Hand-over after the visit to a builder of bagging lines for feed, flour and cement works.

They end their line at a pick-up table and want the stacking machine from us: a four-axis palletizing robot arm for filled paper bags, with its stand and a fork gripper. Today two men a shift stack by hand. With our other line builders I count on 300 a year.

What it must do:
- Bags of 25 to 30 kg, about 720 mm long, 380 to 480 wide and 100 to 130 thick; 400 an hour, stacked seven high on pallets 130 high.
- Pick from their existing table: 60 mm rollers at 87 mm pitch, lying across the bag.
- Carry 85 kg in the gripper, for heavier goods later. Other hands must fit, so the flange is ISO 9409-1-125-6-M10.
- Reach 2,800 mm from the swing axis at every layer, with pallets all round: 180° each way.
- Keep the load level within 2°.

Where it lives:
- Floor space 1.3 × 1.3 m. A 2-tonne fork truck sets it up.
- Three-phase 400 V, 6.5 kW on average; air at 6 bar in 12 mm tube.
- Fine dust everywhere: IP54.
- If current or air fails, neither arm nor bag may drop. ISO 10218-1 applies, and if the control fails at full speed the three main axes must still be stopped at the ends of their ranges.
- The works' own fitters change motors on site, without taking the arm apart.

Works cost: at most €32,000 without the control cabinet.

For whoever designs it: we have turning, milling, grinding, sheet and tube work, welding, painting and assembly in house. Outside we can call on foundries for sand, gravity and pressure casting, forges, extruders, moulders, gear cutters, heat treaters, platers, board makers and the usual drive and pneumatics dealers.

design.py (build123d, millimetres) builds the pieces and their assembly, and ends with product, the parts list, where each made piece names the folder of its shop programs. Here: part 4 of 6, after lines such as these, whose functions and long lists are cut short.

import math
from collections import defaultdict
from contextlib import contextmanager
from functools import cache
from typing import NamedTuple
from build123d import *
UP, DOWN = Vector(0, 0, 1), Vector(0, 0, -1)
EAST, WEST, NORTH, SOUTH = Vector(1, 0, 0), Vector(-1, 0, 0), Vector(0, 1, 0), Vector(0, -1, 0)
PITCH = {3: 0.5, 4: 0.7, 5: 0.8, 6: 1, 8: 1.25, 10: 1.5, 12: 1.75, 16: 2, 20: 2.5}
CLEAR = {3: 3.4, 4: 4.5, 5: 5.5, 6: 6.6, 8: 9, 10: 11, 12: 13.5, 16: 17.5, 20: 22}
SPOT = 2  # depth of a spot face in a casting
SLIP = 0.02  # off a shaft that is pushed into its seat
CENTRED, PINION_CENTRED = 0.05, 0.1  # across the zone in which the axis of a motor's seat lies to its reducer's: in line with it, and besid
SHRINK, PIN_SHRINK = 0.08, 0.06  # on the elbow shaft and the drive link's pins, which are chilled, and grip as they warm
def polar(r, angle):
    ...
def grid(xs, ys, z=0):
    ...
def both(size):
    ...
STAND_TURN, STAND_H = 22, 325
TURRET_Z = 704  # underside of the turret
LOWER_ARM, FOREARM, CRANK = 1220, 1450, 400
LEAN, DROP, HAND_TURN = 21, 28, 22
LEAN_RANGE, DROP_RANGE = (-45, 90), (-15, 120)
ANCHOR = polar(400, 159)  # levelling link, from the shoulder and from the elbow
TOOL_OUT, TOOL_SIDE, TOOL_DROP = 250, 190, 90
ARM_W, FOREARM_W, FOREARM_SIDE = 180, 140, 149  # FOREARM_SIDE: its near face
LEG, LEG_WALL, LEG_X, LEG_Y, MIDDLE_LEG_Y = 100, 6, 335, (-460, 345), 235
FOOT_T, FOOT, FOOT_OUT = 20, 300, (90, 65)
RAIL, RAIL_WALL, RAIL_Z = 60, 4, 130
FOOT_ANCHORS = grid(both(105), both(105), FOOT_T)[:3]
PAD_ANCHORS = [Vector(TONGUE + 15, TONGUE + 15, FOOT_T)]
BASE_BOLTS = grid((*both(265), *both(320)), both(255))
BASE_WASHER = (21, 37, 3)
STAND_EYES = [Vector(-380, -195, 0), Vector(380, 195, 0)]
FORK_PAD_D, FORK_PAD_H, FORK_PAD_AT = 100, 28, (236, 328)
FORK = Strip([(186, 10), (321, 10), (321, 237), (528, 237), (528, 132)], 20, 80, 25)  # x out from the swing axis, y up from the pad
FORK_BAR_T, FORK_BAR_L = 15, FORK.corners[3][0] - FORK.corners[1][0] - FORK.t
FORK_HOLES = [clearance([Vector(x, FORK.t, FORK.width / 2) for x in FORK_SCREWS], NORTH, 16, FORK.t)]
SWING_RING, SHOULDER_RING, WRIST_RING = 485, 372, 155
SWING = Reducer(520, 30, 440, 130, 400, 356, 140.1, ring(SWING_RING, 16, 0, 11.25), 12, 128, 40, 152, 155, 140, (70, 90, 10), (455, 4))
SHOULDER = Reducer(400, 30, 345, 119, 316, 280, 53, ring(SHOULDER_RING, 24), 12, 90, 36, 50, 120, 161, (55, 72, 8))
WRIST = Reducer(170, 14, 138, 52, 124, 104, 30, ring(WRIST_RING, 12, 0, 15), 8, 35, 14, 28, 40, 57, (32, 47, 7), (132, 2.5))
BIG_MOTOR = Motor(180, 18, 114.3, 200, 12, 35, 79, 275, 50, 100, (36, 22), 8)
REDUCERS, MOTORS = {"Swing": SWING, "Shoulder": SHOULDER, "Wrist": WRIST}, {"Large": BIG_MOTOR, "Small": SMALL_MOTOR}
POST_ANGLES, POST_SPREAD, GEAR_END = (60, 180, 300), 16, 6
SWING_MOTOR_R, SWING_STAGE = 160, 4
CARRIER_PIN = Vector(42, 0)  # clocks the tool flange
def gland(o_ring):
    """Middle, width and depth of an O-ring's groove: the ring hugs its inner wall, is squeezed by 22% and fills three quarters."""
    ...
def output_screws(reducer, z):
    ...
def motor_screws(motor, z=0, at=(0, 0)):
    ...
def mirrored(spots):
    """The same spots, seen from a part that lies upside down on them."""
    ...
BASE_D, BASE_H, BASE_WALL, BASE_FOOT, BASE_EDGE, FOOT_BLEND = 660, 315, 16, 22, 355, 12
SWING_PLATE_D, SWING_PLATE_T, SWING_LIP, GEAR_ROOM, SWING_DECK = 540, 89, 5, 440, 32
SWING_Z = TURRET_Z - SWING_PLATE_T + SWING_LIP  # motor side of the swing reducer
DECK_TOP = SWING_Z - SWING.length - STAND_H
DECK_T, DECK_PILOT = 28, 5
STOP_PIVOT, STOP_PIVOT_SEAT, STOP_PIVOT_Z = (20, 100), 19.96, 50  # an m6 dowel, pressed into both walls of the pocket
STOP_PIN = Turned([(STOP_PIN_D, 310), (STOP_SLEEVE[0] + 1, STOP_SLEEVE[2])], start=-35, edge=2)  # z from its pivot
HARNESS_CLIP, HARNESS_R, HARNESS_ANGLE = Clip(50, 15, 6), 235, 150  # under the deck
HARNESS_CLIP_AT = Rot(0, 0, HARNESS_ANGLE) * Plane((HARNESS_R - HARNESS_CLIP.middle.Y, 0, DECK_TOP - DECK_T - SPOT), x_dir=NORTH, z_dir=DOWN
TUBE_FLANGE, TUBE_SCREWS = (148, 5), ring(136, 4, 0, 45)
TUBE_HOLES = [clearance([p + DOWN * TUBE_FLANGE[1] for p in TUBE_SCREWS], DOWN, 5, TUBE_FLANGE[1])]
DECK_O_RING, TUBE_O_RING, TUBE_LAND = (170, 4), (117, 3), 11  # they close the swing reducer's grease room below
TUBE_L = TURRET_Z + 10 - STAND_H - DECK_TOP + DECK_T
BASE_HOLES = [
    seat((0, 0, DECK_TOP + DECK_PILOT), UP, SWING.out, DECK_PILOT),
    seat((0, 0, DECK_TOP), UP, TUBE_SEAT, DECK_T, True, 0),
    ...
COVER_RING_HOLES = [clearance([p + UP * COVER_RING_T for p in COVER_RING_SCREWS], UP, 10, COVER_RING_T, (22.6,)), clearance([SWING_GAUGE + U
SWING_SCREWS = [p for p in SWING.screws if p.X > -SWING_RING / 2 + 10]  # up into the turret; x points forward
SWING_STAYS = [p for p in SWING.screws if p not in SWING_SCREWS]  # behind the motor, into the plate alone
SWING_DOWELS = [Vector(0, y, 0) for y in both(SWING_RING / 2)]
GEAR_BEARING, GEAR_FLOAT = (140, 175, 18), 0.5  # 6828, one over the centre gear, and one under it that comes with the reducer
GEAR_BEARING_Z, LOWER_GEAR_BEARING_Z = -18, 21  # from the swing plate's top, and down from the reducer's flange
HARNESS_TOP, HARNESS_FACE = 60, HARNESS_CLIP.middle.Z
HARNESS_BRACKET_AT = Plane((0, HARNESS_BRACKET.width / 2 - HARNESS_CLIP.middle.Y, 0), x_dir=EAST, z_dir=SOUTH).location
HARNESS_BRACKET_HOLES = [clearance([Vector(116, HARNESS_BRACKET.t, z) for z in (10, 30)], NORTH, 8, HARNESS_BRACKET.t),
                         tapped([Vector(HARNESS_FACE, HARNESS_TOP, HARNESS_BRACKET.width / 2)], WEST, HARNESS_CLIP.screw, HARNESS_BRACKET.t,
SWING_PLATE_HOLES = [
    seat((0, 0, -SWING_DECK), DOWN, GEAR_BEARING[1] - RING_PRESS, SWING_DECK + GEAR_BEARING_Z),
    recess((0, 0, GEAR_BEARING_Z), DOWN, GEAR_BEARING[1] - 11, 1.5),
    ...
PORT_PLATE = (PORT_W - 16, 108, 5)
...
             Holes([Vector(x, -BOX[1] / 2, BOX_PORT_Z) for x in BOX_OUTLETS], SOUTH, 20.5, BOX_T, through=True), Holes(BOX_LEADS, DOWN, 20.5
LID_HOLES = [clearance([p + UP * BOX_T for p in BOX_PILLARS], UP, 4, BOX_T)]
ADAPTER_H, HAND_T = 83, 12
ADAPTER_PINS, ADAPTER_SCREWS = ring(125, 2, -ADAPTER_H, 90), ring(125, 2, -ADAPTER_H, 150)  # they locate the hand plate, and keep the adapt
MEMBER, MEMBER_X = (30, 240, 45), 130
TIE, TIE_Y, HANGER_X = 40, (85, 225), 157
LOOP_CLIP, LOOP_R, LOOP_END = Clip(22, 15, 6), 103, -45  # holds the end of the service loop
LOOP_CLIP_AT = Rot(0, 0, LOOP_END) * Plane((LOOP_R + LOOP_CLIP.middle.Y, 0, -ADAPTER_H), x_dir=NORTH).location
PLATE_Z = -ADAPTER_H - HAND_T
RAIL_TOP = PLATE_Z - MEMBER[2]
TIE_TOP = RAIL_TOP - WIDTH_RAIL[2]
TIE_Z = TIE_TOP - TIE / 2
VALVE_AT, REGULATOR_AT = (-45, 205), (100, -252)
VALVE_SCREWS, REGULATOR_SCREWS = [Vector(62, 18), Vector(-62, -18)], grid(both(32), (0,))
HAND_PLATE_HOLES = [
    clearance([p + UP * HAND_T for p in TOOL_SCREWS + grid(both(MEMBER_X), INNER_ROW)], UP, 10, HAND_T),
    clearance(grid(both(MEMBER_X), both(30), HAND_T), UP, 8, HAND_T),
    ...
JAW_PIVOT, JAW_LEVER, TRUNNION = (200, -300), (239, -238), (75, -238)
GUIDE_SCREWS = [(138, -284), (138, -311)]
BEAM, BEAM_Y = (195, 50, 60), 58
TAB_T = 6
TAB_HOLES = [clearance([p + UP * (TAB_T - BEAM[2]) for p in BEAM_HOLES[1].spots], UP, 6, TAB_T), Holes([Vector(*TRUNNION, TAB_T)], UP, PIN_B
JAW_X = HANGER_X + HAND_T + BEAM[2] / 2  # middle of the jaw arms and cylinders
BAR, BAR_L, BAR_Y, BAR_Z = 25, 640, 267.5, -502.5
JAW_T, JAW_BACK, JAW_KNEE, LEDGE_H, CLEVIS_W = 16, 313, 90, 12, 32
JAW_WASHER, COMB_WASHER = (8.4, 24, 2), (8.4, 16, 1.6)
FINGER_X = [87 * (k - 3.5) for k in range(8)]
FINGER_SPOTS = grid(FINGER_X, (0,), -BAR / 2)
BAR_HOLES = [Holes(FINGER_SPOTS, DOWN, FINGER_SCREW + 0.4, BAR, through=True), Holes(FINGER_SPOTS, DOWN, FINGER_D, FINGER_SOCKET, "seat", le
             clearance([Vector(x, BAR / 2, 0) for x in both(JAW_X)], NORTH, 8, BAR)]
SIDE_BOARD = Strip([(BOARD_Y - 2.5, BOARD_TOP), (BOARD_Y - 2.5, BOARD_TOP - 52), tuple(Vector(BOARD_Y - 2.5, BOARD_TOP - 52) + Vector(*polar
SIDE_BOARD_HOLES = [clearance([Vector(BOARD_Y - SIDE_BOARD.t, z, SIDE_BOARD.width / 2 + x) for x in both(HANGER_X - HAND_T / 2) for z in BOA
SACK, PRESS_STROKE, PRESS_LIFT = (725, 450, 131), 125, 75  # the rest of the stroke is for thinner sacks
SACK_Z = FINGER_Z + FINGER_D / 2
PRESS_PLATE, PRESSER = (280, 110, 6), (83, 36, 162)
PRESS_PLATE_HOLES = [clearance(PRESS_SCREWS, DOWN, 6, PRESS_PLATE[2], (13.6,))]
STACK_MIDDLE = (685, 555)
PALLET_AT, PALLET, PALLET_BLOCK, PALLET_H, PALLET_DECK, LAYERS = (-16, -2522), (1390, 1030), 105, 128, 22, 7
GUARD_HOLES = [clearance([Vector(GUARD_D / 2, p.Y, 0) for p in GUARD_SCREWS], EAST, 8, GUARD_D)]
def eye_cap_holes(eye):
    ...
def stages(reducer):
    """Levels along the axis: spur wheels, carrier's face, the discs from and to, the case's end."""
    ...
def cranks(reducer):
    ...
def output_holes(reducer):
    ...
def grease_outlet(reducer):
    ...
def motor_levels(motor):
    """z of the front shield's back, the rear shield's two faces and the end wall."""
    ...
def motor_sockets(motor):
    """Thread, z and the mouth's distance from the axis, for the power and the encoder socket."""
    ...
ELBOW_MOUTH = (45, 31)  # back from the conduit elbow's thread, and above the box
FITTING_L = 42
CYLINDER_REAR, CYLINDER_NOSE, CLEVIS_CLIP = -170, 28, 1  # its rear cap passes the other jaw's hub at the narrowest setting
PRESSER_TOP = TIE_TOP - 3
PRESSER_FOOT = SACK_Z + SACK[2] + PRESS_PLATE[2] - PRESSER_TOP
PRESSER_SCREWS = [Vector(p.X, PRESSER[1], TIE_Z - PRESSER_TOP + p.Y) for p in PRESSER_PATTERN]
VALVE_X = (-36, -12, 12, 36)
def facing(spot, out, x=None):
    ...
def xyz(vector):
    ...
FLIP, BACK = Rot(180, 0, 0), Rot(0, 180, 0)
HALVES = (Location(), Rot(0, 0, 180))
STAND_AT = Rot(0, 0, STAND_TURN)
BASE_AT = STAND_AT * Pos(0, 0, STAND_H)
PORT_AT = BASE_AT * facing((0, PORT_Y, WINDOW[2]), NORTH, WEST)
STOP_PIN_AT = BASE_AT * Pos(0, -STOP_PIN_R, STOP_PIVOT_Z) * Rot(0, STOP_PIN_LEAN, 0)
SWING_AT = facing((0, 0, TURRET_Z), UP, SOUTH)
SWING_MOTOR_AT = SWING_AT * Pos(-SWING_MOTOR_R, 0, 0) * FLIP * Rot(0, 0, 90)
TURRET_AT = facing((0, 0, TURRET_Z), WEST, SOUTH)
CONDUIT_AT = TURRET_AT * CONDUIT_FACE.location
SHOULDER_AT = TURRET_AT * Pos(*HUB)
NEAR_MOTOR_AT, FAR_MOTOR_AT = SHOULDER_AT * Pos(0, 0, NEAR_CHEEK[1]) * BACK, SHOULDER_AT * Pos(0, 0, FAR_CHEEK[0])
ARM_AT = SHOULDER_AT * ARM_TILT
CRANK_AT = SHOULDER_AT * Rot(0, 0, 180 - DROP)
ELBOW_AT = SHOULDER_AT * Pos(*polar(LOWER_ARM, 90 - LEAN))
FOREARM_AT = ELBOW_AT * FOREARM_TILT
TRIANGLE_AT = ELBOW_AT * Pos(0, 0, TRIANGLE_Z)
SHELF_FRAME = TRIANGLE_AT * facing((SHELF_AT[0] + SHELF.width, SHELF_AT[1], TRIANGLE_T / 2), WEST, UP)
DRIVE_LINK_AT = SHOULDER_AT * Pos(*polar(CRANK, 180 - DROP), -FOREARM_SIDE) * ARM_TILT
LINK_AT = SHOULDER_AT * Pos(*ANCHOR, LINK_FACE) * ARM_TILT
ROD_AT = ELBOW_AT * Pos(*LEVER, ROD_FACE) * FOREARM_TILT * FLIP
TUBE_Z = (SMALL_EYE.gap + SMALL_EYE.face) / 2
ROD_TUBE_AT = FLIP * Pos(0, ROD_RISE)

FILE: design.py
WRIST_AT = ELBOW_AT * Pos(*polar(FOREARM, -DROP))

HOUSING_AT = WRIST_AT * Pos(0, 0, -TOOL_SIDE)
TOOL_AT = HOUSING_AT * TOOL_AXIS.location
WRIST_MOTOR_AT = TOOL_AT * Pos(0, 0, WRIST_MOTOR_Y) * FLIP
BOX_AT = WRIST_AT * facing((BOX_ARM_AT[0] + BOX_ARM.corners[1][0] + BOX_ARM.t / 2, BOX_Y, -BOX_SIDE), EAST, DOWN)
INLET_AT = BOX_AT * facing(BOX_PORTS[0].spots[0], NORTH, WEST) * Rot(0, 0, -45)
AIR_OUTLET = BOX_AT * facing(BOX_PORTS[1].spots[0], SOUTH)
BOX_SOCKETS = [("Power", 20, BOX_AT * facing(BOX_LEADS[0], DOWN, EAST)), ("Signal", 16, BOX_AT * facing(BOX_LEADS[1], DOWN, EAST)),  # the wrist motor's, and the gripper's
               ("Signal", 16, BOX_AT * facing(BOX_PORTS[1].spots[1], SOUTH))]
HAND_AT = TOOL_AT * Pos(0, 0, -TOOL_DROP) * Rot(0, 0, 90 + HAND_TURN)
JAW_AT = [HAND_AT * half * facing((0, 0, 0), EAST, NORTH) for half in HALVES]
CYLINDER_AT = [jaw * facing((*TRUNNION, -JAW_X), EAST, DOWN) for jaw in JAW_AT]
PRESSER_AT = [HAND_AT * half * Pos(0, TIE_Y[0] + TIE / 2, PRESSER_TOP) for half in HALVES]
VALVE_FRAME = HAND_AT * Pos(*VALVE_AT, -ADAPTER_H) * Rot(0, 0, -90)
STACK_AT = Pos(*PALLET_AT) * Rot(0, 0, HAND_TURN)
SIDES = ("left", "right")
LOCKED, SEALED = " with thread lock", " with thread sealant"  # sealed: its hole opens into a grease room
SCREW_NAMES = {"ISO4762": "Cap screw", "ISO7380": "Button screw", "ISO10642": "Countersunk screw"}  # cap screws of class 12.9, the others 10.9


class Plan:
    """Each copy's place, the body that it moves with, its joins, and the step at which it goes in."""

    def __init__(self):
        self.places, self.bodies = defaultdict(list), defaultdict(list)
        self.joins, self.order, self.screw_kinds = [], [], {}
        self.body, self.frame = "stand", Location()

    def on(self, body, frame):
        self.body, self.frame = body, frame

    def add(self, name, places=(Location(),), body=None):
        copies = []
        for place in places:
            self.places[name].append(self.frame * (place if isinstance(place, Location) else Pos(place)))
            copies.append(f"{name}-{len(self.places[name])}")
        self.bodies[body or self.body] += copies
        return copies

    def step(self, copies, way=UP, travel=150, frame=None):
        frame = frame or self.frame
        self.order.append({"put": copies, "from": xyz((frame * Pos(way)).position - frame.position), "travel": travel})
        return copies

    def put(self, name, places=(Location(),), way=UP, travel=150, body=None):
        return self.step(self.add(name, places, body), way, travel)

    def join(self, copies, hosts, kind):
        """Each copy to its own host, or all to one."""
        self.joins += [[copy, host, kind] for copy, host in zip(copies, hosts * len(copies))]
        return copies

    def screws(self, d, length, spots, out=UP, standard="ISO4762", coat=""):
        name = f"{SCREW_NAMES[standard]} M{d}x{length}{coat}"
        self.screw_kinds[name] = {"bought": f"{standard} M{d}x{length}"}
        return self.put(name, [facing(spot, out) for spot in spots], out, length + 5)

    def fasten(self, holes, length, standard="ISO4762", lift=0, coat=""):
        """A screw in each of these clearance holes."""
        d = next(d for d, hole in CLEAR.items() if hole == holes.d)
        sunk = holes.head[1] if len(holes.head) == 2 else 0
        return self.screws(d, length, [spot + holes.out * (lift - sunk) for spot in holes.spots], holes.out, "ISO10642" if len(holes.head) == 1 else standard, coat)

    @contextmanager
    def group(self, name, way=UP, travel=150):
        """What is built aside, and then goes in as one."""
        outer, frame, self.order = self.order, self.frame, []
        yield
        outer.append({"group": name, "steps": self.order})
        self.order = outer
        self.step(["@" + name], way, travel, frame)


def fit_stand(plan):
    plan.on("stand", STAND_AT)
    front = [Pos(s * (LEG_X + FOOT_OUT[0]), LEG_Y[0] - FOOT_OUT[1]) * Rot(0, 0, 45 + 45 * s) for s in (-1, 1)]
    rear = [Pos(s * LEG_X, LEG_Y[1]) * Rot(0, 0, 45 + 45 * s) for s in (-1, 1)] + [Pos(0, MIDDLE_LEG_Y)]
    feet = plan.step(plan.add("Front foot", front) + plan.add("Rear foot", rear))
    legs = plan.join(plan.put("Stand leg", [Vector(x, y, FOOT_T) for y in LEG_Y for x in both(LEG_X)] + [Vector(0, MIDDLE_LEG_Y, FOOT_T)]), feet, "weld")
    plan.join(legs[:4], plan.put("Side rail", [facing((x, LEG_Y[0] + LEG / 2, RAIL_Z), NORTH, EAST) for x in both(LEG_X)], travel=250), "weld")
    plan.join(legs[:2], plan.put("Cross rail", [facing((LEG / 2 - LEG_X, LEG_Y[0], RAIL_Z), EAST, NORTH)], travel=250), "weld")
    plan.join(legs, plan.put("Stand top", [UP * STAND_H]), "weld")
    plan.put("Eye bolt", [p + UP * STAND_H for p in STAND_EYES], travel=40)
    plan.put("Floor anchor", [foot * Pos(FOOT_ANCHORS[0]) for foot in front] + [foot * Pos(PAD_ANCHORS[0]) for foot in rear[:2]], travel=400)


def fit_board(plan, name, posts, frame):
    plan.on(plan.body, frame)
    plan.put("Board standoff", posts, travel=20)
    plan.put(name, [UP * STANDOFF], travel=70)
    plan.screws(3, 6, [p + UP * (STANDOFF + HAND_BOARD[2]) for p in posts])


def fit_motor(plan, size, rotor_body):
    """Motor, at the plan's frame."""
    motor = MOTORS[size]
    front, _, back, _ = motor_levels(motor)
    parts = [copy for part in ("motor housing", "stator", "brake", "encoder") for copy in plan.add(f"{size} {part}")]
    plan.step(parts + plan.add(f"{size} motor bearing", [UP * front, UP * back]) + plan.add(f"{size} rotor", body=rotor_body), DOWN, 100)


def fit_input_gear(plan, size, name, rotor_body):
    motor, body = MOTORS[size], plan.body
    plan.on(rotor_body, plan.frame)
    plan.put(name, travel=motor.shaft_l + 10)
    plan.screws(motor.end_screw, 20, [UP * (motor.shaft_l + GEAR_END)], UP, "ISO10642", LOCKED)
    plan.on(body, plan.frame)


def fasten_motor(plan, size, length):
    motor = MOTORS[size]
    plan.screws(motor.screw, length, motor_screws(motor, -motor.flange_t), DOWN, coat=SEALED)


def fit_plugs(plan, size, boots=False):
    for kind, (d, z, mouth) in zip(("power", "encoder"), motor_sockets(MOTORS[size])):
        at = [facing((0, -mouth - 0.3 * d, z), SOUTH)]
        plug = plan.put(f"{size} {kind} plug", at, SOUTH, 20)
        if boots:
            plan.join(plan.put(f"{kind.title()} plug boot", at, SOUTH, 3 * d), plug, "press")


def fit_reducer(plan, name, carrier_body, carrier_frame, way):
    """The case stands at the plan's frame, and the carrier at its own."""
    reducer, body, frame = REDUCERS[name], plan.body, plan.frame
    _, _, face, first, last, low, end = stages(reducer)
    with plan.group(f"{name.lower()} reducer {len(plan.places[name + ' reducer case']) + 1}", way, 200):
        case = plan.add(f"{name} reducer case")
        parts = case + plan.add(f"{name} main bearing", [UP * face, UP * last])
        plan.on(carrier_body, carrier_frame)
        parts += plan.add(f"{name} reducer carrier") + plan.add(f"{name} cycloid disc", [UP * (first + 0.5), UP * ((first + last) / 2 + 0.5)]) + plan.add(f"{name} crankshaft", cranks(reducer))
        plan.on(body, frame)
        if reducer is SWING:
            parts += plan.add("Centre gear", body="centre gear") + plan.add("Centre gear bearing", [UP * LOWER_GEAR_BEARING_Z], carrier_body)
        plan.step(parts)
        plan.join(plan.put(f"{name} output seal", [Pos(0, 0, end) * FLIP], travel=50), case, "press")
        if reducer.o_ring:
            plan.put(f"{name} O-ring", [UP * (gland(reducer.o_ring)[2] / 2)], DOWN, 150)


def fit_p_clip(plan, name, frame):
    plan.on(plan.body, frame)
    plan.put(name, travel=15)
    plan.screws(6, 10, [UP * 2], coat=LOCKED)


def fit_swing_unit(plan):
    plan.on("turret", SWING_AT)
    with plan.group("swing unit", UP, 100):
        plate = plan.put("Swing plate")
        plan.join(plan.put("Tube seal", [Pos(0, 0, -1) * FLIP], travel=20), plate, "press")
        plan.join(plan.put("Swing input seal", [Pos(-SWING_MOTOR_R, 0, -6) * FLIP], travel=20), plate, "press")
        at = [UP * (GEAR_BEARING_Z - GEAR_BEARING[2])]
        plan.step(plan.join(plan.add("Gear bearing outer ring", at), plate, "press") + plan.add("Gear bearing inner ring", at, "centre gear"), DOWN, 90)
        plan.screws(10, 16, SWING_PLATE_HOLES[-1].spots, coat=SEALED)
        for name, spot in zip(("Turret dowel", "Turret diamond pin"), SWING_DOWELS):
            plan.join(plan.put(name, [spot + DOWN * 17], travel=30), plate, "press")
        plan.on("turret", SWING_AT * HARNESS_BRACKET_AT)
        plan.put("Harness bracket", way=NORTH, travel=30)
        plan.fasten(HARNESS_BRACKET_HOLES[0], 16, coat=LOCKED)
        fit_p_clip(plan, "Harness clip", plan.frame * facing(HARNESS_BRACKET_HOLES[1].spots[0], WEST, NORTH))
        case_at, carrier_at = SWING_AT * Pos(0, 0, SWING_Z - TURRET_Z) * FLIP, STAND_AT * Pos(0, 0, SWING_Z) * FLIP
        plan.on("turret", case_at)
        fit_reducer(plan, "Swing", "stand", carrier_at, UP)
        plan.screws(12, 50, [p + UP * SWING.flange_t for p in SWING_STAYS])
        plan.on("stand", carrier_at)
        plan.screws(10, 16, grease_outlet(SWING).spots, coat=SEALED)
        plan.on("turret", TURRET_AT)
        plan.put("Turret", way=NORTH, travel=400)
        plan.on("turret", case_at)
        plan.screws(12, 140, [p + UP * SWING.flange_t for p in SWING_SCREWS])
        plan.on("stand", BASE_AT)
        plan.put("Deck O-ring", [UP * (DECK_TOP + gland(DECK_O_RING)[2] / 2)], DOWN, 10)
        with plan.group("base", DOWN, 250):
            base = plan.put("Base")
            fit_p_clip(plan, "Harness clip", BASE_AT * HARNESS_CLIP_AT)
            for turn in both(90):
                plan.on("stand", BASE_AT * Rot(0, 0, turn) * Pos(0, 0, BASE_H))
                plan.put("Cover ring", travel=30)
                plan.fasten(COVER_RING_HOLES[0], 40)
            plan.on("swing stop", STOP_PIN_AT)
            with plan.group("swing stop", UP, 220):
                pin = plan.put("Swing stop pin")
                plan.join(plan.put("Stop sleeve", [UP * (STOP_PIN.start + STOP_PIN.outside[0][1])], travel=110), pin, "press")
            plan.on("stand", BASE_AT)
            plan.join(plan.put("Stop pivot", [facing(BASE_HOLES[-1].spots[0] + NORTH, NORTH)], SOUTH, STOP_PIVOT[1] + 10), base, "press")
        plan.on("stand", BASE_AT)
        plan.screws(16, 55, mirrored(output_screws(SWING, DECK_TOP - DECK_T)), DOWN)
        plan.on("stand", BASE_AT * Pos(0, 0, DECK_TOP - DECK_T))
        with plan.group("cable tube", DOWN, 420):
            tube = plan.put("Cable tube")
            plan.put("Tube O-ring", [UP * (TUBE_LAND + 2)], travel=TUBE_L)
            for z, out in ((-TUBE_FLANGE[1], DOWN), (TUBE_L, UP)):
                plan.join(plan.put("Tube grommet", [facing(UP * z, out)], out, 25), tube, "press")
        plan.fasten(TUBE_HOLES[0], 16)
    plan.on("turret", SWING_MOTOR_AT)
    with plan.group("swing motor", DOWN, 420):
        fit_motor(plan, "Large", "swing rotor")
        fit_input_gear(plan, "Large", "Swing pinion", "swing rotor")
    fasten_motor(plan, "Large", 35)
    fit_plugs(plan, "Large")
    plan.on("stand", BASE_AT)
    for spot in BASE_BOLTS:
        plan.put("Base washer", [spot + UP * BASE_FOOT], travel=20)
        plan.screws(20, 50, [spot + UP * (BASE_FOOT + BASE_WASHER[2])])
    for k, half in enumerate(HALVES):
        plan.on("stand", BASE_AT * half * facing((0, FORK_PAD_AT[1] + FORK.width / 2, FORK_PAD_H), SOUTH, EAST))
        with plan.group(f"fork bracket {k + 1}", NORTH, 60):
            bracket = plan.put("Fork bracket")
            x, y = FORK.corners[-1]
            plan.join(plan.put("Fork bar", [facing((x - FORK.t / 2, y + FORK_BAR_T / 2, FORK.width / 2), WEST, NORTH)]), bracket, "weld")
        plan.fasten(FORK_HOLES[0], 45)


def fit_earth_stud(plan, at, t):
    plan.put("Earth stud", [Vector(*at, t)], travel=20)
    plan.put("Earth nut", [Pos(*at) * FLIP], DOWN, 15)


def fit_connectors(plan):
    plan.on("stand", PORT_AT)
    t = PORT_PLATE[2]
    with plan.group("connector plate", UP, 80):
        plan.put("Connector plate")
        plan.put("Base socket", [Vector(x, 0, t) for x in SOCKET_X], travel=40)
        plan.screws(4, 8, [p + UP * 4 for p in PORT_PLATE_HOLES[1].spots])
        plan.put("Air inlet", [Vector(*AIR_INLET, t)], travel=30)
        plan.put("Gland nut", [Pos(*AIR_INLET) * FLIP], DOWN, 20)
        fit_earth_stud(plan, PORT_EARTH, t)
    plan.fasten(PORT_PLATE_HOLES[0], 16)
    hatch = PORT_AT * Pos(*BATTERY_AT, t)
    plan.on("stand", hatch)
    with plan.group("battery hatch", UP, 60):
        plan.put("Battery hatch")
        fit_board(plan, "Battery board", BATTERY_POSTS, hatch * FLIP)
    plan.on("stand", hatch)
    plan.fasten(HATCH_HOLES[0], 8)


def fit_pin(plan, size):
    return plan.put(f"{size} pin", travel=EYES[size].depth + 15)


def fit_drive_pin(plan, host, thickness, length):
    plan.join(fit_pin(plan, "Drive"), host, "press")
    plan.put("Drive pin washer", [facing(UP * (SPOT - thickness), DOWN)], DOWN, 15)
    plan.screws(DRIVE_SCREW, length, [UP * (SPOT - thickness - DRIVE_SCREW_WASHER[2])], DOWN, coat=LOCKED)


def fit_eye_bearings(plan, size, link, spots, hosts, eyes):
    """Bearings into a link's two eyes: outer rings on the link, inner rings on the hosts."""
    for spot, host, eye in zip(spots, hosts, eyes):
        at = [Vector(*spot, EYES[size].floor)]
        outer = plan.join(plan.add(f"{size} bearing outer ring", at, link), [eye], "press")
        plan.step(outer + plan.add(f"{size} bearing inner ring", at, host), UP, 40)


def close_eye(plan, size, link, host, frame):
    eye = EYES[size]
    plan.on(host, frame * Pos(0, 0, eye.face))
    plan.put(f"{size} washer", travel=20)
    plan.screws(12, eye.screw_l, [UP * WASHER_T], UP, "ISO10642", LOCKED)
    plan.on(link, plan.frame)
    plan.put(f"{size} cap", travel=20)
    plan.fasten(eye_cap_holes(eye)[0], 12, "ISO7380")


def fit_fold_stop(plan, name, frame):
    plan.on("lower arm", frame)
    with plan.group(f"{name} fold stop", UP, 30):
        foot = plan.put("Fold plate")
        plan.on("lower arm", frame * Pos(FOLD_BLOCK_AT))
        plan.join(plan.put("Fold block", travel=30), foot, "weld")
        plan.put("Buffer", [facing(FOLD_BLOCK_HOLES[0].spots[0], NORTH)], NORTH, 30)
    plan.on("lower arm", frame)
    plan.fasten(FOLD_PLATE_HOLES[0], 45)


def fit_lower_arm(plan):
    plan.on("lower arm", TURRET_AT)
    with plan.group("lower arm and crank", Vector(*polar(1, 90 - LEAN)), 520):
        plan.on("lower arm", ARM_AT)
        arm = plan.put("Lower arm")
        plan.put("Lamp base", [facing(LAMP_HOLES[0].spots[0], EAST)], EAST, 30)
        plan.order[-1]["put"] += plan.add("Lamp lens", [facing(LAMP_HOLES[0].spots[0], EAST)])
        for name, x in zip(("Lead plug", "Hole plug"), ARM_CORE_HOLES):
            plan.join(plan.put(name, [facing((x, ARM_BACK, 0), NORTH)], NORTH, 20), arm, "snap")
        for name, at in zip(("lower", "upper"), FOLD_SEATS):
            fit_fold_stop(plan, name, ARM_AT * at.location)
        plan.on("lower arm", ARM_AT * facing((ARM_COVER_X, ARM_COVER_Y, 0), SOUTH, EAST))
        with plan.group("arm cover", UP, 30):
            cover = plan.put("Arm cover")
            plan.join(plan.put("Cover ledge", [facing((LEDGE_X, LEDGE[1] / 2, ARM_COVER[2] + LEDGE[2] / 2), SOUTH, EAST)], travel=30), cover, "weld")
        plan.fasten(ARM_COVER_HOLES[0], 25)
        plan.on("crank", CRANK_AT)
        with plan.group("crank and drive link", DOWN, 60):
            crank, at = plan.put("Crank", [UP * CRANK_Z]), [DOWN * (ARM_W / 2)]
            plan.step(plan.add("Crank bearing outer ring", at, "lower arm") + plan.join(plan.add("Crank bearing inner ring", at), crank, "press"), UP, 40)
            heel = HEEL_HOLES[0]
            plan.put("Heel buffer", [facing(spot + UP * CRANK_Z, heel.out) for spot in heel.spots], heel.out, 20)
            plan.on("crank", DRIVE_LINK_AT)
            fit_drive_pin(plan, crank, CRANK_T + CRANK_BOSS[1], 50)
            with plan.group("drive link", UP, 50):
                link = plan.put("Drive link", [UP * DRIVE_LINK_Z], body="drive link")
                fit_eye_bearings(plan, "Drive", "drive link", [(0, 0), (LOWER_ARM, 0)], ("crank", "forearm"), link * 2)
            close_eye(plan, "Drive", "drive link", "crank", DRIVE_LINK_AT)


def fit_shoulder_drive(plan, body, motor_at, carrier_at):
    case_at = motor_at * Pos(0, 0, PLATE_T)
    plan.on("turret", case_at)
    fit_reducer(plan, "Shoulder", body, carrier_at, DOWN)
    plan.on(body, carrier_at)
    plan.fasten(output_holes(SHOULDER), 130, coat=SEALED)
    plan.on("turret", case_at * BACK)
    with plan.group(f"{body} motor plate", UP, 40):
        plate = plan.put("Motor plate")
        plan.put("Shoulder O-ring", [UP * (O_RING_GROOVE[2] / 2)], DOWN, 10)
        plan.join(plan.put("Input seal", [Pos(0, 0, PLATE_T - 6) * FLIP], travel=20), plate, "press")
    plan.fasten(MOTOR_PLATE_HOLES[2], 65)
    plan.screws(10, 16, GREASE_PORTS, coat=SEALED)
    plan.on("turret", motor_at)
    with plan.group(f"{body} motor", DOWN, 100):
        fit_motor(plan, "Large", f"{body} rotor")
        fit_input_gear(plan, "Large", "Shoulder input gear", f"{body} rotor")
    fasten_motor(plan, "Large", 35)
    fit_plugs(plan, "Large", True)


def fit_hub(plan, name, inner, frame, length, hub, shaft_body):
    """Both cups are pressed into the bare hub, which lies on the anvil. The seal, lip outward, keeps the inner cone in; the outer one follows on the shaft."""
    near, far = PIVOTS[name].floors
    plan.on(plan.body, frame)
    plan.join(plan.put(f"{name} bearing cup", [DOWN * near], UP, 70), hub, "press")
    at = [Pos(0, 0, -far) * FLIP]
    plan.step(plan.join(plan.add(f"{inner} bearing cup", at), hub, "press") + plan.add(f"{inner} bearing cone", at, shaft_body), DOWN, 70)
    plan.join(plan.put(f"{inner} seal", [Pos(0, 0, SPOT + 1 - length + PIVOTS[inner].seal[2]) * FLIP], DOWN, 20), hub, "press")


def fit_pivot(plan, name, frame, shaft_body):
    pivot = PIVOTS[name]
    plan.on(name.lower(), frame)
    plan.put(f"{name} bearing cone", [DOWN * pivot.floors[0]], UP, 70, shaft_body)
    plan.put(f"{name} lock nut", [UP * (pivot.width - pivot.floors[0])], travel=30, body=shaft_body)
    plan.put(f"{name} cap", travel=40)
    screws, nipple = pivot_cap_holes(pivot)
    plan.fasten(screws, 20 if pivot.screw == 6 else 16)
    plan.put("Grease nipple", nipple.spots, travel=15)


def fit_forearm(plan):
    plan.on("lower arm", ELBOW_AT)
    plan.join(plan.put("Elbow shaft", way=DOWN, travel=300), ["Lower arm-1"], "press")
    plan.put("Elbow lock nut", [Pos(0, 0, ARM_W / 2 - SPOT + CLAMP_NUT[1]) * FLIP], travel=110)
    ends = [FOREARM_AT * Pos(x, 0, PIVOT_FACE) * FLIP for x in (0, FOREARM)]
    tail = DRIVE_LINK_AT * Pos(LOWER_ARM, 0)
    plan.on("forearm", FOREARM_AT)
    with plan.group("forearm", DOWN, 200):
        forearm = plan.put("Forearm", [UP * FOREARM_Z])
        plan.join(plan.put("Hole plug", [facing((*at, FOREARM_Z - FOREARM_W / 2), DOWN) for at in FOREARM_CORE_HOLES], DOWN, 20), forearm, "snap")
        for inner, end, (_, length), shaft_body in zip(("Elbow", "Forearm"), ends, FOREARM_HUBS, ("lower arm", "wrist")):
            fit_hub(plan, "Forearm", inner, end, length, forearm, shaft_body)
        plan.on("forearm", tail)
        fit_drive_pin(plan, forearm, FOREARM_W, 120)
    fit_pivot(plan, "Forearm", ends[0], "lower arm")
    close_eye(plan, "Drive", "drive link", "forearm", tail)
    hub = ELBOW_AT * Pos(0, 0, TRIANGLE_HUB[1] - SPOT)
    plan.on("triangle", TRIANGLE_AT)
    with plan.group("triangle", UP, 300):
        triangle = plan.put("Triangle")
        fit_hub(plan, "Triangle", "Triangle", hub, TRIANGLE_HUB[1] - TRIANGLE_HUB[0], triangle, "lower arm")
    fit_pivot(plan, "Triangle", hub, "lower arm")
    plan.on("triangle", SHELF_FRAME)
    plan.put("Conduit bracket", way=EAST, travel=30)
    plan.fasten(SHELF_HOLES[0], 20, coat=LOCKED)
    plan.on("triangle", TRIANGLE_AT * CLIP_ARM_FACE.location)
    plan.put("Clip arm", travel=20)
    plan.fasten(CLIP_ARM_HOLES[0], 16)
    plan.on("wrist", WRIST_AT)
    with plan.group("wrist", UP, 420):
        fit_wrist(plan)
    fit_pivot(plan, "Forearm", ends[1], "wrist")


def fit_wrist(plan):
    plan.on("wrist", HOUSING_AT)
    housing = plan.put("Wrist housing")
    plan.on("wrist", WRIST_AT)
    plan.put("Wrist shaft", travel=300)
    plan.fasten(WRIST_SHAFT_HOLES[0], 30)
    plan.on("wrist", WRIST_AT * Pos(0, 0, WRIST_BOSS))
    plan.put("Wrist cap", travel=20)
    plan.fasten(WRIST_CAP_HOLES[0], 12, "ISO7380")
    plan.on("wrist", TOOL_AT * Pos(0, 0, WRIST_REDUCER_Y) * FLIP)
    fit_reducer(plan, "Wrist", "hand", HAND_AT * Pos(0, 0, FLANGE_H + WRIST.length) * FLIP, UP)
    plan.screws(8, 30, [p + UP * WRIST.flange_t for p in WRIST.screws])
    plan.on("hand", HAND_AT)
    plan.screws(6, 10, [UP * FLANGE_H], DOWN, coat=SEALED)
    with plan.group("tool flange", DOWN, 40):
        flange = plan.put("Tool flange")
        plan.join(plan.put("Carrier diamond pin", [facing(CARRIER_PIN + UP * (FLANGE_H - 10), UP, NORTH)], travel=30), flange, "press")
    plan.fasten(TOOL_FLANGE_HOLES[0], 20, coat=LOCKED)
    plan.on("wrist", WRIST_MOTOR_AT)
    plan.join(plan.put("Wrist input seal", [UP * 4], DOWN, 30), housing, "press")
    plan.on("wrist", HOUSING_AT)
    plan.screws(6, 10, WRIST_HOLES[-1].spots, NORTH, coat=SEALED)
    plan.on("wrist", HOUSING_AT * facing((*BOX_ARM_AT, LEVER_Z[0]), NORTH, EAST))
    plan.put("Box bracket", way=UP, travel=200)
    plan.fasten(BOX_ARM_HOLES[0], 20)


def fit_wrist_motor(plan):
    plan.on("wrist", WRIST_MOTOR_AT)
    with plan.group("wrist motor", DOWN, 60):
        fit_motor(plan, "Small", "tool rotor")
        fit_input_gear(plan, "Small", "Wrist input gear", "tool rotor")
    fasten_motor(plan, "Small", 25)
    fit_plugs(plan, "Small")


def fit_wrist_box(plan):
    plan.on("wrist", BOX_AT)
    with plan.group("wrist box", UP, 60):
        box = plan.put("Wrist box")
        plan.on("wrist", INLET_AT)
        plan.put("Conduit elbow", travel=30)
        plan.put("Conduit nut", [Pos(0, 0, -BOX_T) * FLIP], DOWN, 15)
        plan.on("wrist", BOX_AT)
        for name, at in [("Cable gland", AIR_OUTLET), *((f"{kind} socket", at) for kind, _, at in BOX_SOCKETS)]:
            plan.on("wrist", at)
            plan.put(name, travel=15)
            plan.put("Gland nut", [Pos(0, 0, -BOX_T) * FLIP], DOWN, 10)
        plan.on("wrist", BOX_AT)
        plan.join(plan.put("Blanking plug", [facing(spot, SOUTH, EAST) for spot in BLANKS], SOUTH, 15), box, "snap")
        fit_earth_stud(plan, BOX_EARTH, BOX_T)
        plan.put("Lid pillar", BOX_HOLES[1].spots, travel=70)
        fit_board(plan, "Hand board", HAND_BOARD_POSTS, BOX_AT * Pos(*HAND_BOARD_AT, BOX_T))
        plan.on("wrist", BOX_AT)
        for name, holes in (("Pillar", BOX_HOLES[1]), ("Board", BOX_HOLES[2])):
            plan.put(f"{name} nut{LOCKED}", [facing(spot + DOWN * BOX_T, DOWN) for spot in holes.spots], DOWN, 10)
    plan.fasten(BOX_HOLES[0], 10, coat=LOCKED)
    plan.on("wrist", BOX_AT * Pos(0, 0, BOX_T + PILLAR_L))
    with plan.group("box lid", UP, 20):
        lid = plan.put("Box lid")
        plan.join(plan.put("Lid gasket", [DOWN * GASKET[1]], DOWN, 10), lid, "glue")
    plan.fasten(LID_HOLES[0], 8, "ISO7380")
    for name, (_, _, at) in zip(("Power angled plug", "Signal angled plug", "Gripper plug"), BOX_SOCKETS):
        plan.on("wrist", at)
        plan.put(name, [UP * SOCKET_L], travel=15)


def fit_link(plan, link, tube, frame, length, angles, hosts, tube_turn):
    ends = [frame * Pos(x, 0) for x in (0, length)]
    for host, end in zip(hosts, ends):
        plan.on(host, end)
        fit_pin(plan, "Rod")
    plan.on(link, frame)
    with plan.group(link, UP, 50):
        bar = plan.put(tube, [Pos(0, 0, TUBE_Z) * tube_turn])
        eyes = plan.join(plan.put("Rod eye", [Pos(x, 0) * Rot(0, 0, angle) for x, angle in zip((0, length), angles)]), bar, "weld")
        fit_eye_bearings(plan, "Rod", link, [(0, 0), (length, 0)], hosts, eyes)
    for host, end, angle in zip(hosts, ends, angles):
        close_eye(plan, "Rod", link, host, end * Rot(0, 0, angle))


# Conduit clips, from the turret to the wrist; x is the way that the conduit runs, or the opposite way where the last number is -1
CLIPS = [*[("levelling link", LINK_AT * Pos(p + UP * TUBE_Z) * Rot(0, 0, LINK_ANGLES[1] + 180), 1) for p in LINK_CLIPS],
         *[("triangle", SHELF_FRAME * facing(p, NORTH, UP), -1) for p in SHELF_CLIPS[::-1]],
         ("triangle", TRIANGLE_AT * CLIP_ARM_FACE.location * Pos(CLIP_ARM_TIP) * Rot(0, 0, -35), 1),
         *[("upper rod", ROD_AT * Pos(0, 0, TUBE_Z) * ROD_TUBE_AT * Pos(p), 1) for p in ROD_CLIPS]]

def fit_turret_fittings(plan):
    plan.on("turret", TURRET_AT * Pos(*NAME_AT, NECK[2][1]))
    plan.put("Name plate", travel=10)
    plan.screws(3, 6, NAME_SCREWS, UP, "ISO7380")
    plan.on("turret", CONDUIT_AT)
    with plan.group("conduit plate", UP, 20):
        plan.put("Conduit plate")
        plan.put("Conduit fitting", [UP * CONDUIT_PLATE[2]], travel=20)
        plan.put("Conduit nut", [FLIP], DOWN, 15)
    plan.fasten(CONDUIT_PLATE_HOLES[0], 16, coat=LOCKED)
    plan.on("turret", TURRET_AT * facing((GUARD_X, 0, FAR_CHEEK[0] - GUARD_D / 2), EAST, DOWN))
    plan.put("Guard bail", way=EAST, travel=30)
    plan.fasten(GUARD_HOLES[0], 40)
    plan.on("turret", TURRET_AT)
    plan.put("Buffer", [facing(spot, NORTH) for spot in (CRANK_STOP, *ARM_STOPS)], NORTH, 30)
    plan.join(plan.put("Stop dowel", [facing(STOP_AT + STOP_DOWEL + SOUTH * 20, NORTH)], NORTH, 30), ["Turret-1"], "press")
    foot = TURRET_AT * facing(STOP_AT, NORTH, EAST)
    plan.on("turret", foot)
    with plan.group("rear stop", UP, 30):
        welded = plan.put("Stop foot")
        plan.on("turret", foot * Pos(STOP_BAR_X, 0, STOP_FOOT[2]) * Rot(0, -STOP_LEAN, 0))
        welded = plan.join(plan.put("Stop bar", travel=30), welded, "weld")
        plan.on("turret", SHOULDER_AT * Rot(0, 0, 90 - LEAN_RANGE[0]) * Pos(STOP_REACH, ARM_BACK + STOP_PLAY + PAD_H + STOP_HEAD[1] / 2, STOP_AT.Z - (STOP_BAR + STOP_HEAD[2]) / 2))
        plan.join(plan.put("Stop head", way=DOWN, travel=30), welded, "weld")
        plan.put("Stop pad", [facing(STOP_HEAD_HOLES[0].spots[0], SOUTH)], SOUTH, 30)
    plan.on("turret", foot)
    plan.fasten(STOP_FOOT_HOLES[0], 50)


def fit_hangers(plan, side, frame):
    outer = HANGER_X + HAND_T
    plan.on("hand", frame)
    for s, end in ((1, "idle"), (-1, "driven")):
        out = UP * s
        with plan.group(f"{side} {end} hanger", out, 30):
            hanger = plan.put("Hanger", [UP * min(s * HANGER_X, s * outer)])
            plan.join(plan.put("Jaw bush", [facing((*JAW_PIVOT, s * outer), out)], out, 20), hanger, "press")
            if end == "driven":
                plan.join(plan.put("Trunnion bush", [Vector(*TRUNNION, -outer)], out, 20), hanger, "press")
            plan.put("Guide arm", [UP * min(s * HANGER_X, s * (HANGER_X - HAND_T))], -out, 20)
            plan.screws(8, 25, [Vector(*p, s * outer) for p in GUIDE_SCREWS], out)
        plan.put("Carrier beam", [UP * min(s * outer, s * (outer + BEAM[2]))], out, 20)
        plan.screws(8, 85, [Vector(y, TIE_Z, s * (outer + BEAM[2])) for y in TIE_Y], out)


def fit_jaw(plan, side, frame, cylinder_at):
    jaw, piston = f"{side} jaw", f"{side} piston"
    plan.on(jaw, frame)
    plan.put("Jaw shaft", [JAW_PIVOT], travel=420)
    for out in (UP, DOWN):
        plan.put("Jaw spacer", [facing(Vector(*JAW_PIVOT) + out * (JAW_X - JAW_T / 2), -out)], out, 40)
    plan.put("Jaw arm", [UP * (JAW_X - JAW_T / 2)], travel=30)
    with plan.group(f"{side} jaw drive", DOWN, 60):
        arm = plan.put("Jaw drive arm", [DOWN * (JAW_X + JAW_T / 2)])
        plan.join(plan.put("Lever bush", [Vector(*JAW_LEVER, -JAW_X - JAW_T / 2)], travel=20), arm, "press")
        plan.on(piston, cylinder_at)
        plan.step(plan.add("Jaw cylinder", body=f"{side} cylinder") + plan.add("Jaw cylinder rod"), DOWN, 50)
        plan.on(piston, frame * facing((*JAW_LEVER, -JAW_X - CLEVIS_W / 2), DOWN, EAST))
        plan.put("Clevis pin", travel=40)
        plan.put("Clevis clip", [DOWN * (CLEVIS_W + 0.12 + CLEVIS_CLIP)], WEST, 20)
    plan.on(jaw, frame)
    for out in (UP, DOWN):
        spot = Vector(*JAW_PIVOT) + out * (JAW_X + JAW_T / 2)
        plan.put("Jaw washer", [facing(spot, out)], out, 10)
        plan.screws(8, 20, [spot + out * JAW_WASHER[2]], out, coat=LOCKED)
    with plan.group(f"{side} comb", WEST, 30):
        plan.put("Finger bar", [facing((BAR_Y, BAR_Z, 0), NORTH, UP)])
        plan.put("Finger", [UP * x for x in FINGER_X], SOUTH, 60)
        plan.put("Finger nut", [facing((BAR_Y, BAR_Z + BAR / 2, x), NORTH, EAST) for x in FINGER_X], NORTH, 20)
    inner, outer = ([Vector(y, BAR_Z, x) for x in both(JAW_X)] for y in (BAR_Y - BAR / 2, JAW_BACK))
    for spots, out in ((inner, WEST), (outer, EAST)):
        plan.put("Comb washer", [facing(spot, out) for spot in spots], out, 15)
    plan.screws(8, 75, [spot + WEST * COMB_WASHER[2] for spot in inner], WEST)
    plan.put("Comb nut", [facing(spot + EAST * COMB_WASHER[2], EAST) for spot in outer], EAST, 25)
    plan.on("hand", frame)
    face = -HANGER_X - HAND_T - BEAM[2] - TAB_T
    with plan.group(f"{side} trunnion tab", DOWN, 20):
        tab = plan.put("Trunnion tab", [UP * face])
        plan.join(plan.put("Trunnion bush", [Vector(*TRUNNION, face)], travel=20), tab, "press")
    plan.screws(6, 20, [Vector(p.X, p.Y, face) for p in TAB_HOLES[0].spots], DOWN)
    plan.on("hand", frame * Pos(0, 0, -SIDE_BOARD.width / 2))
    plan.put("Side board", travel=BAR_L)
    plan.fasten(SIDE_BOARD_HOLES[0], 16)


# The hoses' bundles pass these points, heading this way: across the near end, round the right side and round the left side
HOSE_WAYS = ([((-200, -20, -70), (-0.4, -0.85, -0.4)), ((-222, -150, -125), (0.2, -1, -0.25)), ((-147, -259, -119), (0.9, -0.45, 0.25))],
             [((10, -318, -118), (0.9, -0.35, -0.25)), ((110, -402, -175), (0.05, -0.1, -1)), ((70, -300, -226), (-0.4, 1, 0))],
             [((-118, 335, -110), (0, 1, -1)), ((-118, 385, -185), DOWN), ((-90, 290, -236), (0.4, -1, 0))])


def fit_gripper(plan):
    plan.on("hand", HAND_AT)
    plan.join(plan.put("Tool diamond pin", [facing(TOOL_PIN[0] + UP * 10, DOWN, UP.cross(TOOL_PIN[0]))], DOWN, 30), ["Tool flange-1"], "press")
    with plan.group("gripper", DOWN, 60):
        adapter = plan.put("Hand adapter")
        for name, spot in zip(("Adapter dowel", "Tool diamond pin"), ADAPTER_PINS):
            plan.join(plan.put(name, [facing(spot + UP * 10, DOWN, EAST)], DOWN, 30), adapter, "press")
        plan.put("Hand plate", [UP * PLATE_Z], DOWN, 30)
        plan.screws(8, 25, [p + DOWN * HAND_T for p in ADAPTER_SCREWS], DOWN)
        fit_p_clip(plan, "Loop clip", HAND_AT * LOOP_CLIP_AT)
        plan.on("hand", HAND_AT)
        plan.put("Cross member", grid(both(MEMBER_X), (0,), RAIL_TOP), DOWN, 30)
        plan.screws(8, 25, [p + UP * PLATE_Z for p in HAND_PLATE_HOLES[1].spots])
        with plan.group("rails and outer ties", DOWN, 30):
            plan.put("Width rail", grid(both(MEMBER_X), (0,), TIE_TOP))
            plan.put("Tie bar", [half * Pos(0, TIE_Y[1], TIE_Z) for half in HALVES], DOWN, 30)
            plan.screws(10, 35, grid(both(MEMBER_X), both(TIE_Y[1]), RAIL_TOP))
        for side, half, frame in zip(SIDES, HALVES, PRESSER_AT):
            plan.on("hand", HAND_AT)
            with plan.group(f"{side} presser", DOWN, 80):
                plan.put("Tie bar", [half * Pos(0, TIE_Y[0], TIE_Z)])
                plan.on("hand", frame)
                plan.step(plan.add("Presser cylinder") + plan.add("Presser rods", body=f"{side} presser"), NORTH, 30)
                plan.screws(5, 45, PRESSER_SCREWS, NORTH)
                plan.on(f"{side} presser", frame * Pos(0, PRESSER[1] / 2, PRESSER_FOOT - PRESS_PLATE[2]))
                plan.put("Press plate", way=DOWN, travel=20)
                plan.fasten(PRESS_PLATE_HOLES[0], 16)
        plan.on("hand", HAND_AT)
        plan.screws(10, 90, grid(both(MEMBER_X), both(TIE_Y[0]), -ADAPTER_H))
        for side, frame in zip(SIDES, JAW_AT):
            fit_hangers(plan, side, frame)
        for side, frame, cylinder_at in zip(SIDES, JAW_AT, CYLINDER_AT):
            fit_jaw(plan, side, frame, cylinder_at)
        plan.on("hand", VALVE_FRAME)
        plan.step(plan.add("Valve block") + plan.add("Valve coil", [EAST * x for x in VALVE_X]), UP, 30)
        plan.screws(5, 30, [p + UP * 22 for p in VALVE_SCREWS])
        plan.on("hand", HAND_AT * Pos(*REGULATOR_AT, -ADAPTER_H))
        plan.put("Regulator", travel=30)
        plan.screws(5, 16, [p + UP * 5 for p in REGULATOR_SCREWS])
    plan.on("hand", HAND_AT)
    plan.screws(10, 110, [p + UP * PLATE_Z for p in TOOL_SCREWS], DOWN)


def fit_work(plan):
    """Five sacks a layer, three and two, turned from layer to layer. The loaded pallet comes in from the front."""
    length, w, h = SACK
    pattern = [Pos(k * (length - w / 2), -w / 2) * Rot(0, 0, 90) for k in (-1, 0, 1)] + [Pos(s * length / 2, length / 2) * Rot(0, 0, 90 + 90 * s) for s in (-1, 1)]
    bearers = [(2, 4), (1, 3, 4), (0, 3), (1, 2), (0, 1)]
    plan.on("hand", HAND_AT)
    plan.put("Sack", [UP * SACK_Z], WEST, 750)
    plan.on("stand", STACK_AT)
    with plan.group("loaded pallet", SOUTH, 1200):
        below = plan.put("Pallet")
        for layer in range(LAYERS):
            plan.on("stand", STACK_AT * Pos(*STACK_MIDDLE, PALLET_H + layer * h) * HALVES[layer % 2])
            sacks = [plan.put("Sack", [place])[0] for place in pattern]
            for sack, under in zip(sacks, bearers):
                plan.joins += [[sack, below[k], "rests"] for k in (under if layer else (0,))]
            below = sacks


def lay_out():
    plan = Plan()
    fit_stand(plan)
    fit_swing_unit(plan)
    fit_connectors(plan)
    fit_turret_fittings(plan)
    fit_lower_arm(plan)
    inner = NEAR_CHEEK[1] - PLATE_T, FAR_CHEEK[0] + PLATE_T
    fit_shoulder_drive(plan, "lower arm", NEAR_MOTOR_AT, ARM_AT * Pos(0, 0, inner[0]) * FLIP)
    fit_shoulder_drive(plan, "crank", FAR_MOTOR_AT, CRANK_AT * Pos(0, 0, inner[1]))
    fit_forearm(plan)
    fit_link(plan, "levelling link", "Levelling tube", LINK_AT, LOWER_ARM, LINK_ANGLES, ("turret", "triangle"), Location())
    fit_link(plan, "upper rod", "Upper rod tube", ROD_AT, FOREARM, (0, 180), ("triangle", "wrist"), ROD_TUBE_AT)
    fit_wrist_motor(plan)
    fit_wrist_box(plan)
    for body, frame, _ in CLIPS:
        plan.on(body, frame)
        plan.put("Conduit clip", travel=20)
        plan.screws(CLIP_SCREW, 10, [UP * 5], coat=LOCKED)
    fit_gripper(plan)
    fit_work(plan)
    return plan


# ================================================================ what the pieces are
IRON, STEEL, STRONG_STEEL, SHEET, SHAFT_STEEL, STAINLESS = "ductile iron", "mild steel S235", "structural steel S355", "steel DC01", "alloy steel 42CrMo4", "stainless steel 304"
ALLOY, SHEET_ALLOY, CAST_ALLOY = "aluminium 6061-T6", "aluminium 5052-H32", "aluminium A356"
WHITE, GREY, RED, BLUE = "#e6e4dc paint", "#7d8791 paint", "#a5301f paint", "#5f7d90 paint"
BLACKENED, ZINC, ANODISED, RUBBER = "blackened steel", "zinc steel", "aluminium", "black rubber"
LARGE_SERVO = "AC servo motor 5.5 kW 400 V, 35 N m at 1500 rpm, 3000 rpm at most, with 45 N m 24 V brake, absolute encoder and thermal protector"
SMALL_SERVO = "AC servo motor 1.5 kW 400 V, 4.9 N m at 3000 rpm, 5000 rpm at most, with 8 N m 24 V brake, absolute encoder and thermal protector"
SWING_GEARBOX = "hollow cycloidal reducer 4900 N m, 140:1 with its pinion, its centre gear and that gear's lower bearing, with main bearings"
SHOULDER_GEARBOX = "cycloidal reducer 4900 N m, 161:1, with main bearings and input gear"
WRIST_GEARBOX = "cycloidal reducer 400 N m, 57:1, with main bearings and input gear"
JAW_CYLINDER = "round air cylinder 50 bore x 50 stroke, stainless barrel, with trunnions, clevis and reed switches"
PRESSER_CYLINDER = "guided air cylinder 20 bore x 125 stroke, with reed switches"
VALVES = "manifold of four 5/2 spring-return solenoid valves, 24 V 1.5 W, with silencers and sensor terminals"
BEACON = "LED beacon 24 V 2 W, M20 stem"


def made(folder, material, finish, **more):
    return {"folder": folder, "material": material, "finish": finish, **more}


def bought(what, finish=None, grams=None, material="steel", threads=None, **more):
    entry = {"bought": what, "finish": finish, "material": material, "grams": grams, "threads": threads, **more} if grams else {"bought": what}
    return {key: value for key, value in entry.items() if value}


def thread(d, start, end, male=False, pitch=0):
    ends = [xyz(UP * p if isinstance(p, (int, float)) else p) for p in (start, end)]
    return {"male": male, "d": d, "pitch": pitch or PITCH[d], "from": ends[0], "to": ends[1]}


def threads_of(holes):
    return [thread(holes.d, spot, spot - holes.out * holes.depth) for spot in holes.spots]


def socket_threads(motor):
    return [thread(d, Vector(0, -mouth, z), Vector(0, -mouth - 0.3 * d, z), True, pitch) for (d, z, mouth), pitch in zip(motor_sockets(motor), (1.5, 1))]


def box_socket_threads(d, pitch):
    return [thread(20, 0, -BOX_T - 8, True, 1.5), thread(d, SOCKET_L - 0.3 * d, SOCKET_L, True, pitch)]


def bored(holes, size, **more):
    """A seat's tolerance, on its size as drawn."""
    return {"at": xyz(holes.spots[0] - holes.out * holes.depth / 2), "d": holes.d, "size": size, **more}


def ground(piece, sizes, size):
    """The tolerance of each step of a shaft that has one of these diameters, and is long enough for a ring."""
    ends = [piece.start + sum(length for _, length in piece.outside[:k + 1]) for k in range(len(piece.outside))]
    return [{"at": xyz((d / 2, 0, end - length / 2)), "size": size} for (d, length), end in zip(piece.outside, ends) if d in sizes and length > 20]


def held(*features, **more):
    return {"general": "ISO 2768-mK", "features": list(features), **more}


def tolerances():
    """Registers are H8, and H7 where they centre a motor on its reducer. Bearing seats that press have their interference in the size."""
    near, far = TURRET_HOLES[0], TURRET_HOLES[3]
    floor = near.spots[0] + DOWN * near.depth
    pilot_side = xyz((MOTOR_PILOT[0] / 2, 0, -MOTOR_PILOT[1] / 2))
    swing_seat, wrist_seat = SWING_PLATE_HOLES[2], WRIST_HOLES[9]
    return {
        "Base": held(bored(BASE_HOLES[0], "H8")),
        "Swing plate": held(bored(swing_seat, "H7"), bored(SWING_PLATE_HOLES[0], "JS7", position=CENTRED), bored(SWING_PLATE_HOLES[6], "H7", position=PINION_CENTRED), bored(SWING_PLATE_HOLES[4], "H8"),
                            bored(SWING_PLATE_HOLES[7], "H8"), datums=[xyz((swing_seat.d / 2 - 5, 0, swing_seat.depth - SWING_PLATE_T)), xyz((swing_seat.d / 2, 0, swing_seat.depth / 2 - SWING_PLATE_T))]),
        "Turret": held(bored(near, "H8"), bored(far, "H8", position=0.1), bored(TURRET_HOLES[7], "H7", position=LEVER_CENTRES),
                       datums=[xyz(floor + EAST * 178 + NORTH * 24), xyz(floor + EAST * near.d / 2 + UP * 10), [SWING_RING / 2, 0, 0]]),
        "Motor plate": held({"at": pilot_side, "size": "js6"}, bored(MOTOR_PLATE_HOLES[0], "H7", position=CENTRED), bored(MOTOR_PLATE_HOLES[1], "H8"), {"at": [MOTOR_PLATE_D / 2, 0, PLATE_T / 2], "size": "h10"},
                            datums=[[MOTOR_PLATE_D / 2 - 4, 0, 0], pilot_side]),
        "Lower arm": held(bored(ARM_HOLES[0], "H8"), bored(ARM_HOLES[2], "H8"), bored(ARM_HOLES[5]._replace(depth=40), "H7", position=ARM_CENTRES)),
        "Crank": held(bored(CRANK_HOLES[0], "H8"), bored(CRANK_HOLES[-2], "H7"), {"at": xyz((SPIGOT / 2, 0, SPIGOT_ROOT + 10)), "size": "js7"}),
        "Drive link": held(*(bored(h, "JS7") for h in DRIVE_LINK_HOLES if h.kind == "seat")),
        "Forearm": held(*(bored(h, "JS7") for h in FOREARM_HOLES[:-2] if h.kind == "seat"), bored(FOREARM_HOLES[-1], "H7")),
        "Triangle": held(*(bored(TRIANGLE_HOLES[k], "JS7") for k in (1, 4)), *(bored(TRIANGLE_HOLES[k], "H7", position=LEVER_CENTRES) for k in (6, 9))),
        "Rod eye": held(bored(EYE_HOLES[0], "JS7", position=EYE_CENTRES)),
        "Wrist housing": held(bored(wrist_seat, "H7"), bored(WRIST_HOLES[13], "H7", position=CENTRED), bored(WRIST_HOLES[14], "H8"), bored(WRIST_HOLES[1], "H7"),
                              bored(WRIST_HOLES[5], "H7", position=LEVER_CENTRES), datums=[xyz((TOOL_OUT + 50, WRIST_REDUCER_Y, 10)), xyz((TOOL_OUT + wrist_seat.d / 2, WRIST_REDUCER_Y - wrist_seat.depth / 2, 0))]),
        "Elbow shaft": held(*ground(ELBOW_SHAFT, (MAIN_PIVOT.bore, ELBOW_INNER.bore, SIDE_PIVOT.bore, ELBOW_BORE + SHRINK), "js6")),
        "Wrist shaft": held(*ground(WRIST_SHAFT, (MAIN_PIVOT.bore, WRIST_HOLES[1].d - SLIP), "js6")),
        "Drive pin": held(*ground(DRIVE_PIN, (LARGE_EYE.bore, LARGE_EYE.bore + PIN_SHRINK), "js6")),
        "Rod pin": held(*ground(ROD_PIN, (SMALL_EYE.bore, SMALL_EYE.bore - SLIP), "js6")),
        "Tool flange": held({"at": [TOOL_FLANGE.inside[0][0] / 2, 0, 3], "size": "H7"}, {"at": [TOOL_FLANGE.outside[0][0] / 2, 0, 10], "size": "h8"}),
        "Finger bar": held(*(bored(BAR_HOLES[1]._replace(spots=[spot]), "H8") for spot in FINGER_SPOTS)),
    }


def point(frame, spot=(0, 0, 0)):
    return xyz((frame * Pos(*spot)).position)


def heading(frame, way):
    return xyz(((frame * Pos(*way)).position - frame.position).normalized())


def joint(name, on, moves, frame, way=UP, kind="hinge", **more):
    return {"name": name, "type": kind, "on": on, "moves": moves, "at": point(frame), "axis": heading(frame, way), **more}


def loop(link, host, frame, way=UP):
    return {"between": [link, host], "at": point(frame), "axis": heading(frame, way)}


def cable(d, *runs, finish=RUBBER):
    """Each run: a body, a frame, and then points with the way that the cable heads there."""
    return {"d": d, "finish": finish, "through": [[body, point(frame, spot), heading(frame, way)] for body, frame, *spots in runs for spot, way in spots]}


# Between the triangle and the upper rod the conduit bows out to the near side. As the forearm sinks to its lower limit, the bow's slack goes into a bend behind the triangle's last clip
BOW_START = (430, 77, 77), (0.97, -0.15, 0.2)
CONDUIT_BOW = [((565, -40, -405), (0.98, 0.19, -0.11)), ((705, -10, -350), (0.64, 0.17, 0.75)), ((810, -22, -82), (0.64, -0.23, 0.73))]


def conduit():
    clips = [(body, frame, ((0, *CLIP_OFFSET), EAST * sign)) for body, frame, sign in CLIPS]
    return cable(CONDUIT, ("turret", CONDUIT_AT, ((0, 0, CONDUIT_PLATE[2] + 12), UP), ((0, 0, CONDUIT_PLATE[2] + FITTING_L), UP)),
                 ("turret", TURRET_AT, ((-415, 285, 260), (-0.47, 0.77, -0.43)), ((-365, 720, 255), (0.1, 1, -0.05))), *clips[:3],
                 ("triangle", ELBOW_AT, ((ANCHOR[0] - 10, ANCHOR[1], 252), (0.6, 0.8, 0))), *clips[3:6],
                 ("triangle", ELBOW_AT, BOW_START), ("upper rod", ROD_AT, *CONDUIT_BOW), *clips[6:], ("wrist", WRIST_AT, ((125, 250, -12), (0.9, -0.43, 0.03))),
                 ("wrist", INLET_AT, ((ELBOW_MOUTH[0] - 10, 0, ELBOW_MOUTH[1]), WEST)))


POWER_D, SLEEVE_D, SIGNAL_D, WRIST_POWER_D, LEAD_D, AIR_D, HOSE_D = 16, 28, 8, 10, 6, 12, 8
TIE_D, EARTH_D, GREEN_YELLOW = 2, 4, "#7fae2a plastic"


def riser(start, place):
    """From behind the connector plate to the clip under the deck, in a slack turn round the base, and up the cable tube to the clip on the turret.
    The 1.3 m between the clips take the swing's twist. place is the line's in the bundle."""
    u, v = place
    low, high, bend = 55, DECK_TOP - DECK_T - SPOT - HARNESS_CLIP.middle.Z, 75
    way = [(polar(HARNESS_R, HARNESS_ANGLE), high, HARNESS_ANGLE + 90), (polar(HARNESS_R, 215), 80, 305), ((bend, -210), low, 0), ((bend + 105, -105), low, 90), ((bend, 0), low, 180)]
    level = [(Vector(*at, z + v) + Vector(*polar(u, angle - 90)), Vector(*polar(1, angle))) for at, z, angle in way]
    clip = [((v, u, TURRET_Z - STAND_H + HARNESS_TOP + z), UP) for z in both(HARNESS_CLIP.band / 2)]
    return ("stand", PORT_AT, (start, DOWN)), ("stand", BASE_AT, *level, ((v, u, low + bend), UP)), ("turret", BASE_AT, *clip)


def socket_back(socket, x, y):
    return SOCKET_X[socket] + x, y, PORT_PLATE[2] - 22


def plug_end(motor, kind):
    d, z, mouth = motor_sockets(motor)[kind]
    return (0, -mouth - 2.7 * d, z), NORTH


def motor_leads():
    leads = []
    for s, frame, face, y in ((1, NEAR_MOTOR_AT, NEAR_CHEEK[1], 18), (-1, FAR_MOTOR_AT, -FAR_CHEEK[0], -18)):
        way = [((118, 125, s * 160), (0.1, 0.3, s)), ((170, 190, s * (face + 55)), (0.5, 0.3, s))]
        outside = ("turret", TURRET_AT, *way), ("turret", frame, plug_end(BIG_MOTOR, 0))
        leads += [cable(POWER_D, *riser(socket_back(0, -8, y), (-4, -12 * s)), *outside), cable(SLEEVE_D, *outside)]
        way = [((96, 135, s * 160), (0.1, 0.3, s)), ((148, 180, s * (face + 55)), (0.5, 0.2, s)), ((235, 235, s * (face + 215)), (0.3, 0.5, s))]
        outside = ("turret", TURRET_AT, *way), ("turret", frame, plug_end(BIG_MOTOR, 1))
        leads += [cable(SIGNAL_D, *riser(socket_back(1, -10, y), (-16.5, -12 * s)), *outside), cable(SLEEVE_D, *outside)]
    leads.append(cable(POWER_D, *riser(socket_back(0, -8, 0), (-15.5, 0)), ("turret", TURRET_AT, ((64, 118, 0), EAST), ((115, 169, 0), NORTH)), ("turret", SWING_MOTOR_AT, plug_end(BIG_MOTOR, 0))))
    leads.append(cable(SIGNAL_D, *riser(socket_back(1, -10, 0), (8.5, 9)), ("turret", TURRET_AT, ((40, 240, -42), NORTH)), ("turret", SWING_MOTOR_AT, plug_end(BIG_MOTOR, 1))))
    return leads


def service_loop(r, place):
    """Half way round the adapter on the wrist, down, and back on the hand to its clip. The loop hangs free, and its 0.7 m of slack give a turn each way."""
    high, low, back = -2, -75, 150
    out = [("wrist", HAND_AT * Rot(0, 0, a), ((r, 0, z), NORTH)) for a, z in ((-20, -26), (35, -10), (90, high), (back, high))]
    half = (high - low) / 2
    bend = [("wrist", HAND_AT * Rot(0, 0, back + math.degrees(polar(half, a)[0] / r)), ((r, 0, low + half + polar(half, a)[1]), (0, *polar(1, a - 90)))) for a in (45, 0, -45)]
    clip = [(LOOP_CLIP.middle + (x, -place, 0), WEST) for x in both(LOOP_CLIP.band / 2)[::-1]]
    return [*out, *bend, *[("hand", HAND_AT * Rot(0, 0, a), ((r, 0, low), SOUTH)) for a in range(back, 0, -65)], ("hand", HAND_AT * LOOP_CLIP_AT, *clip)]
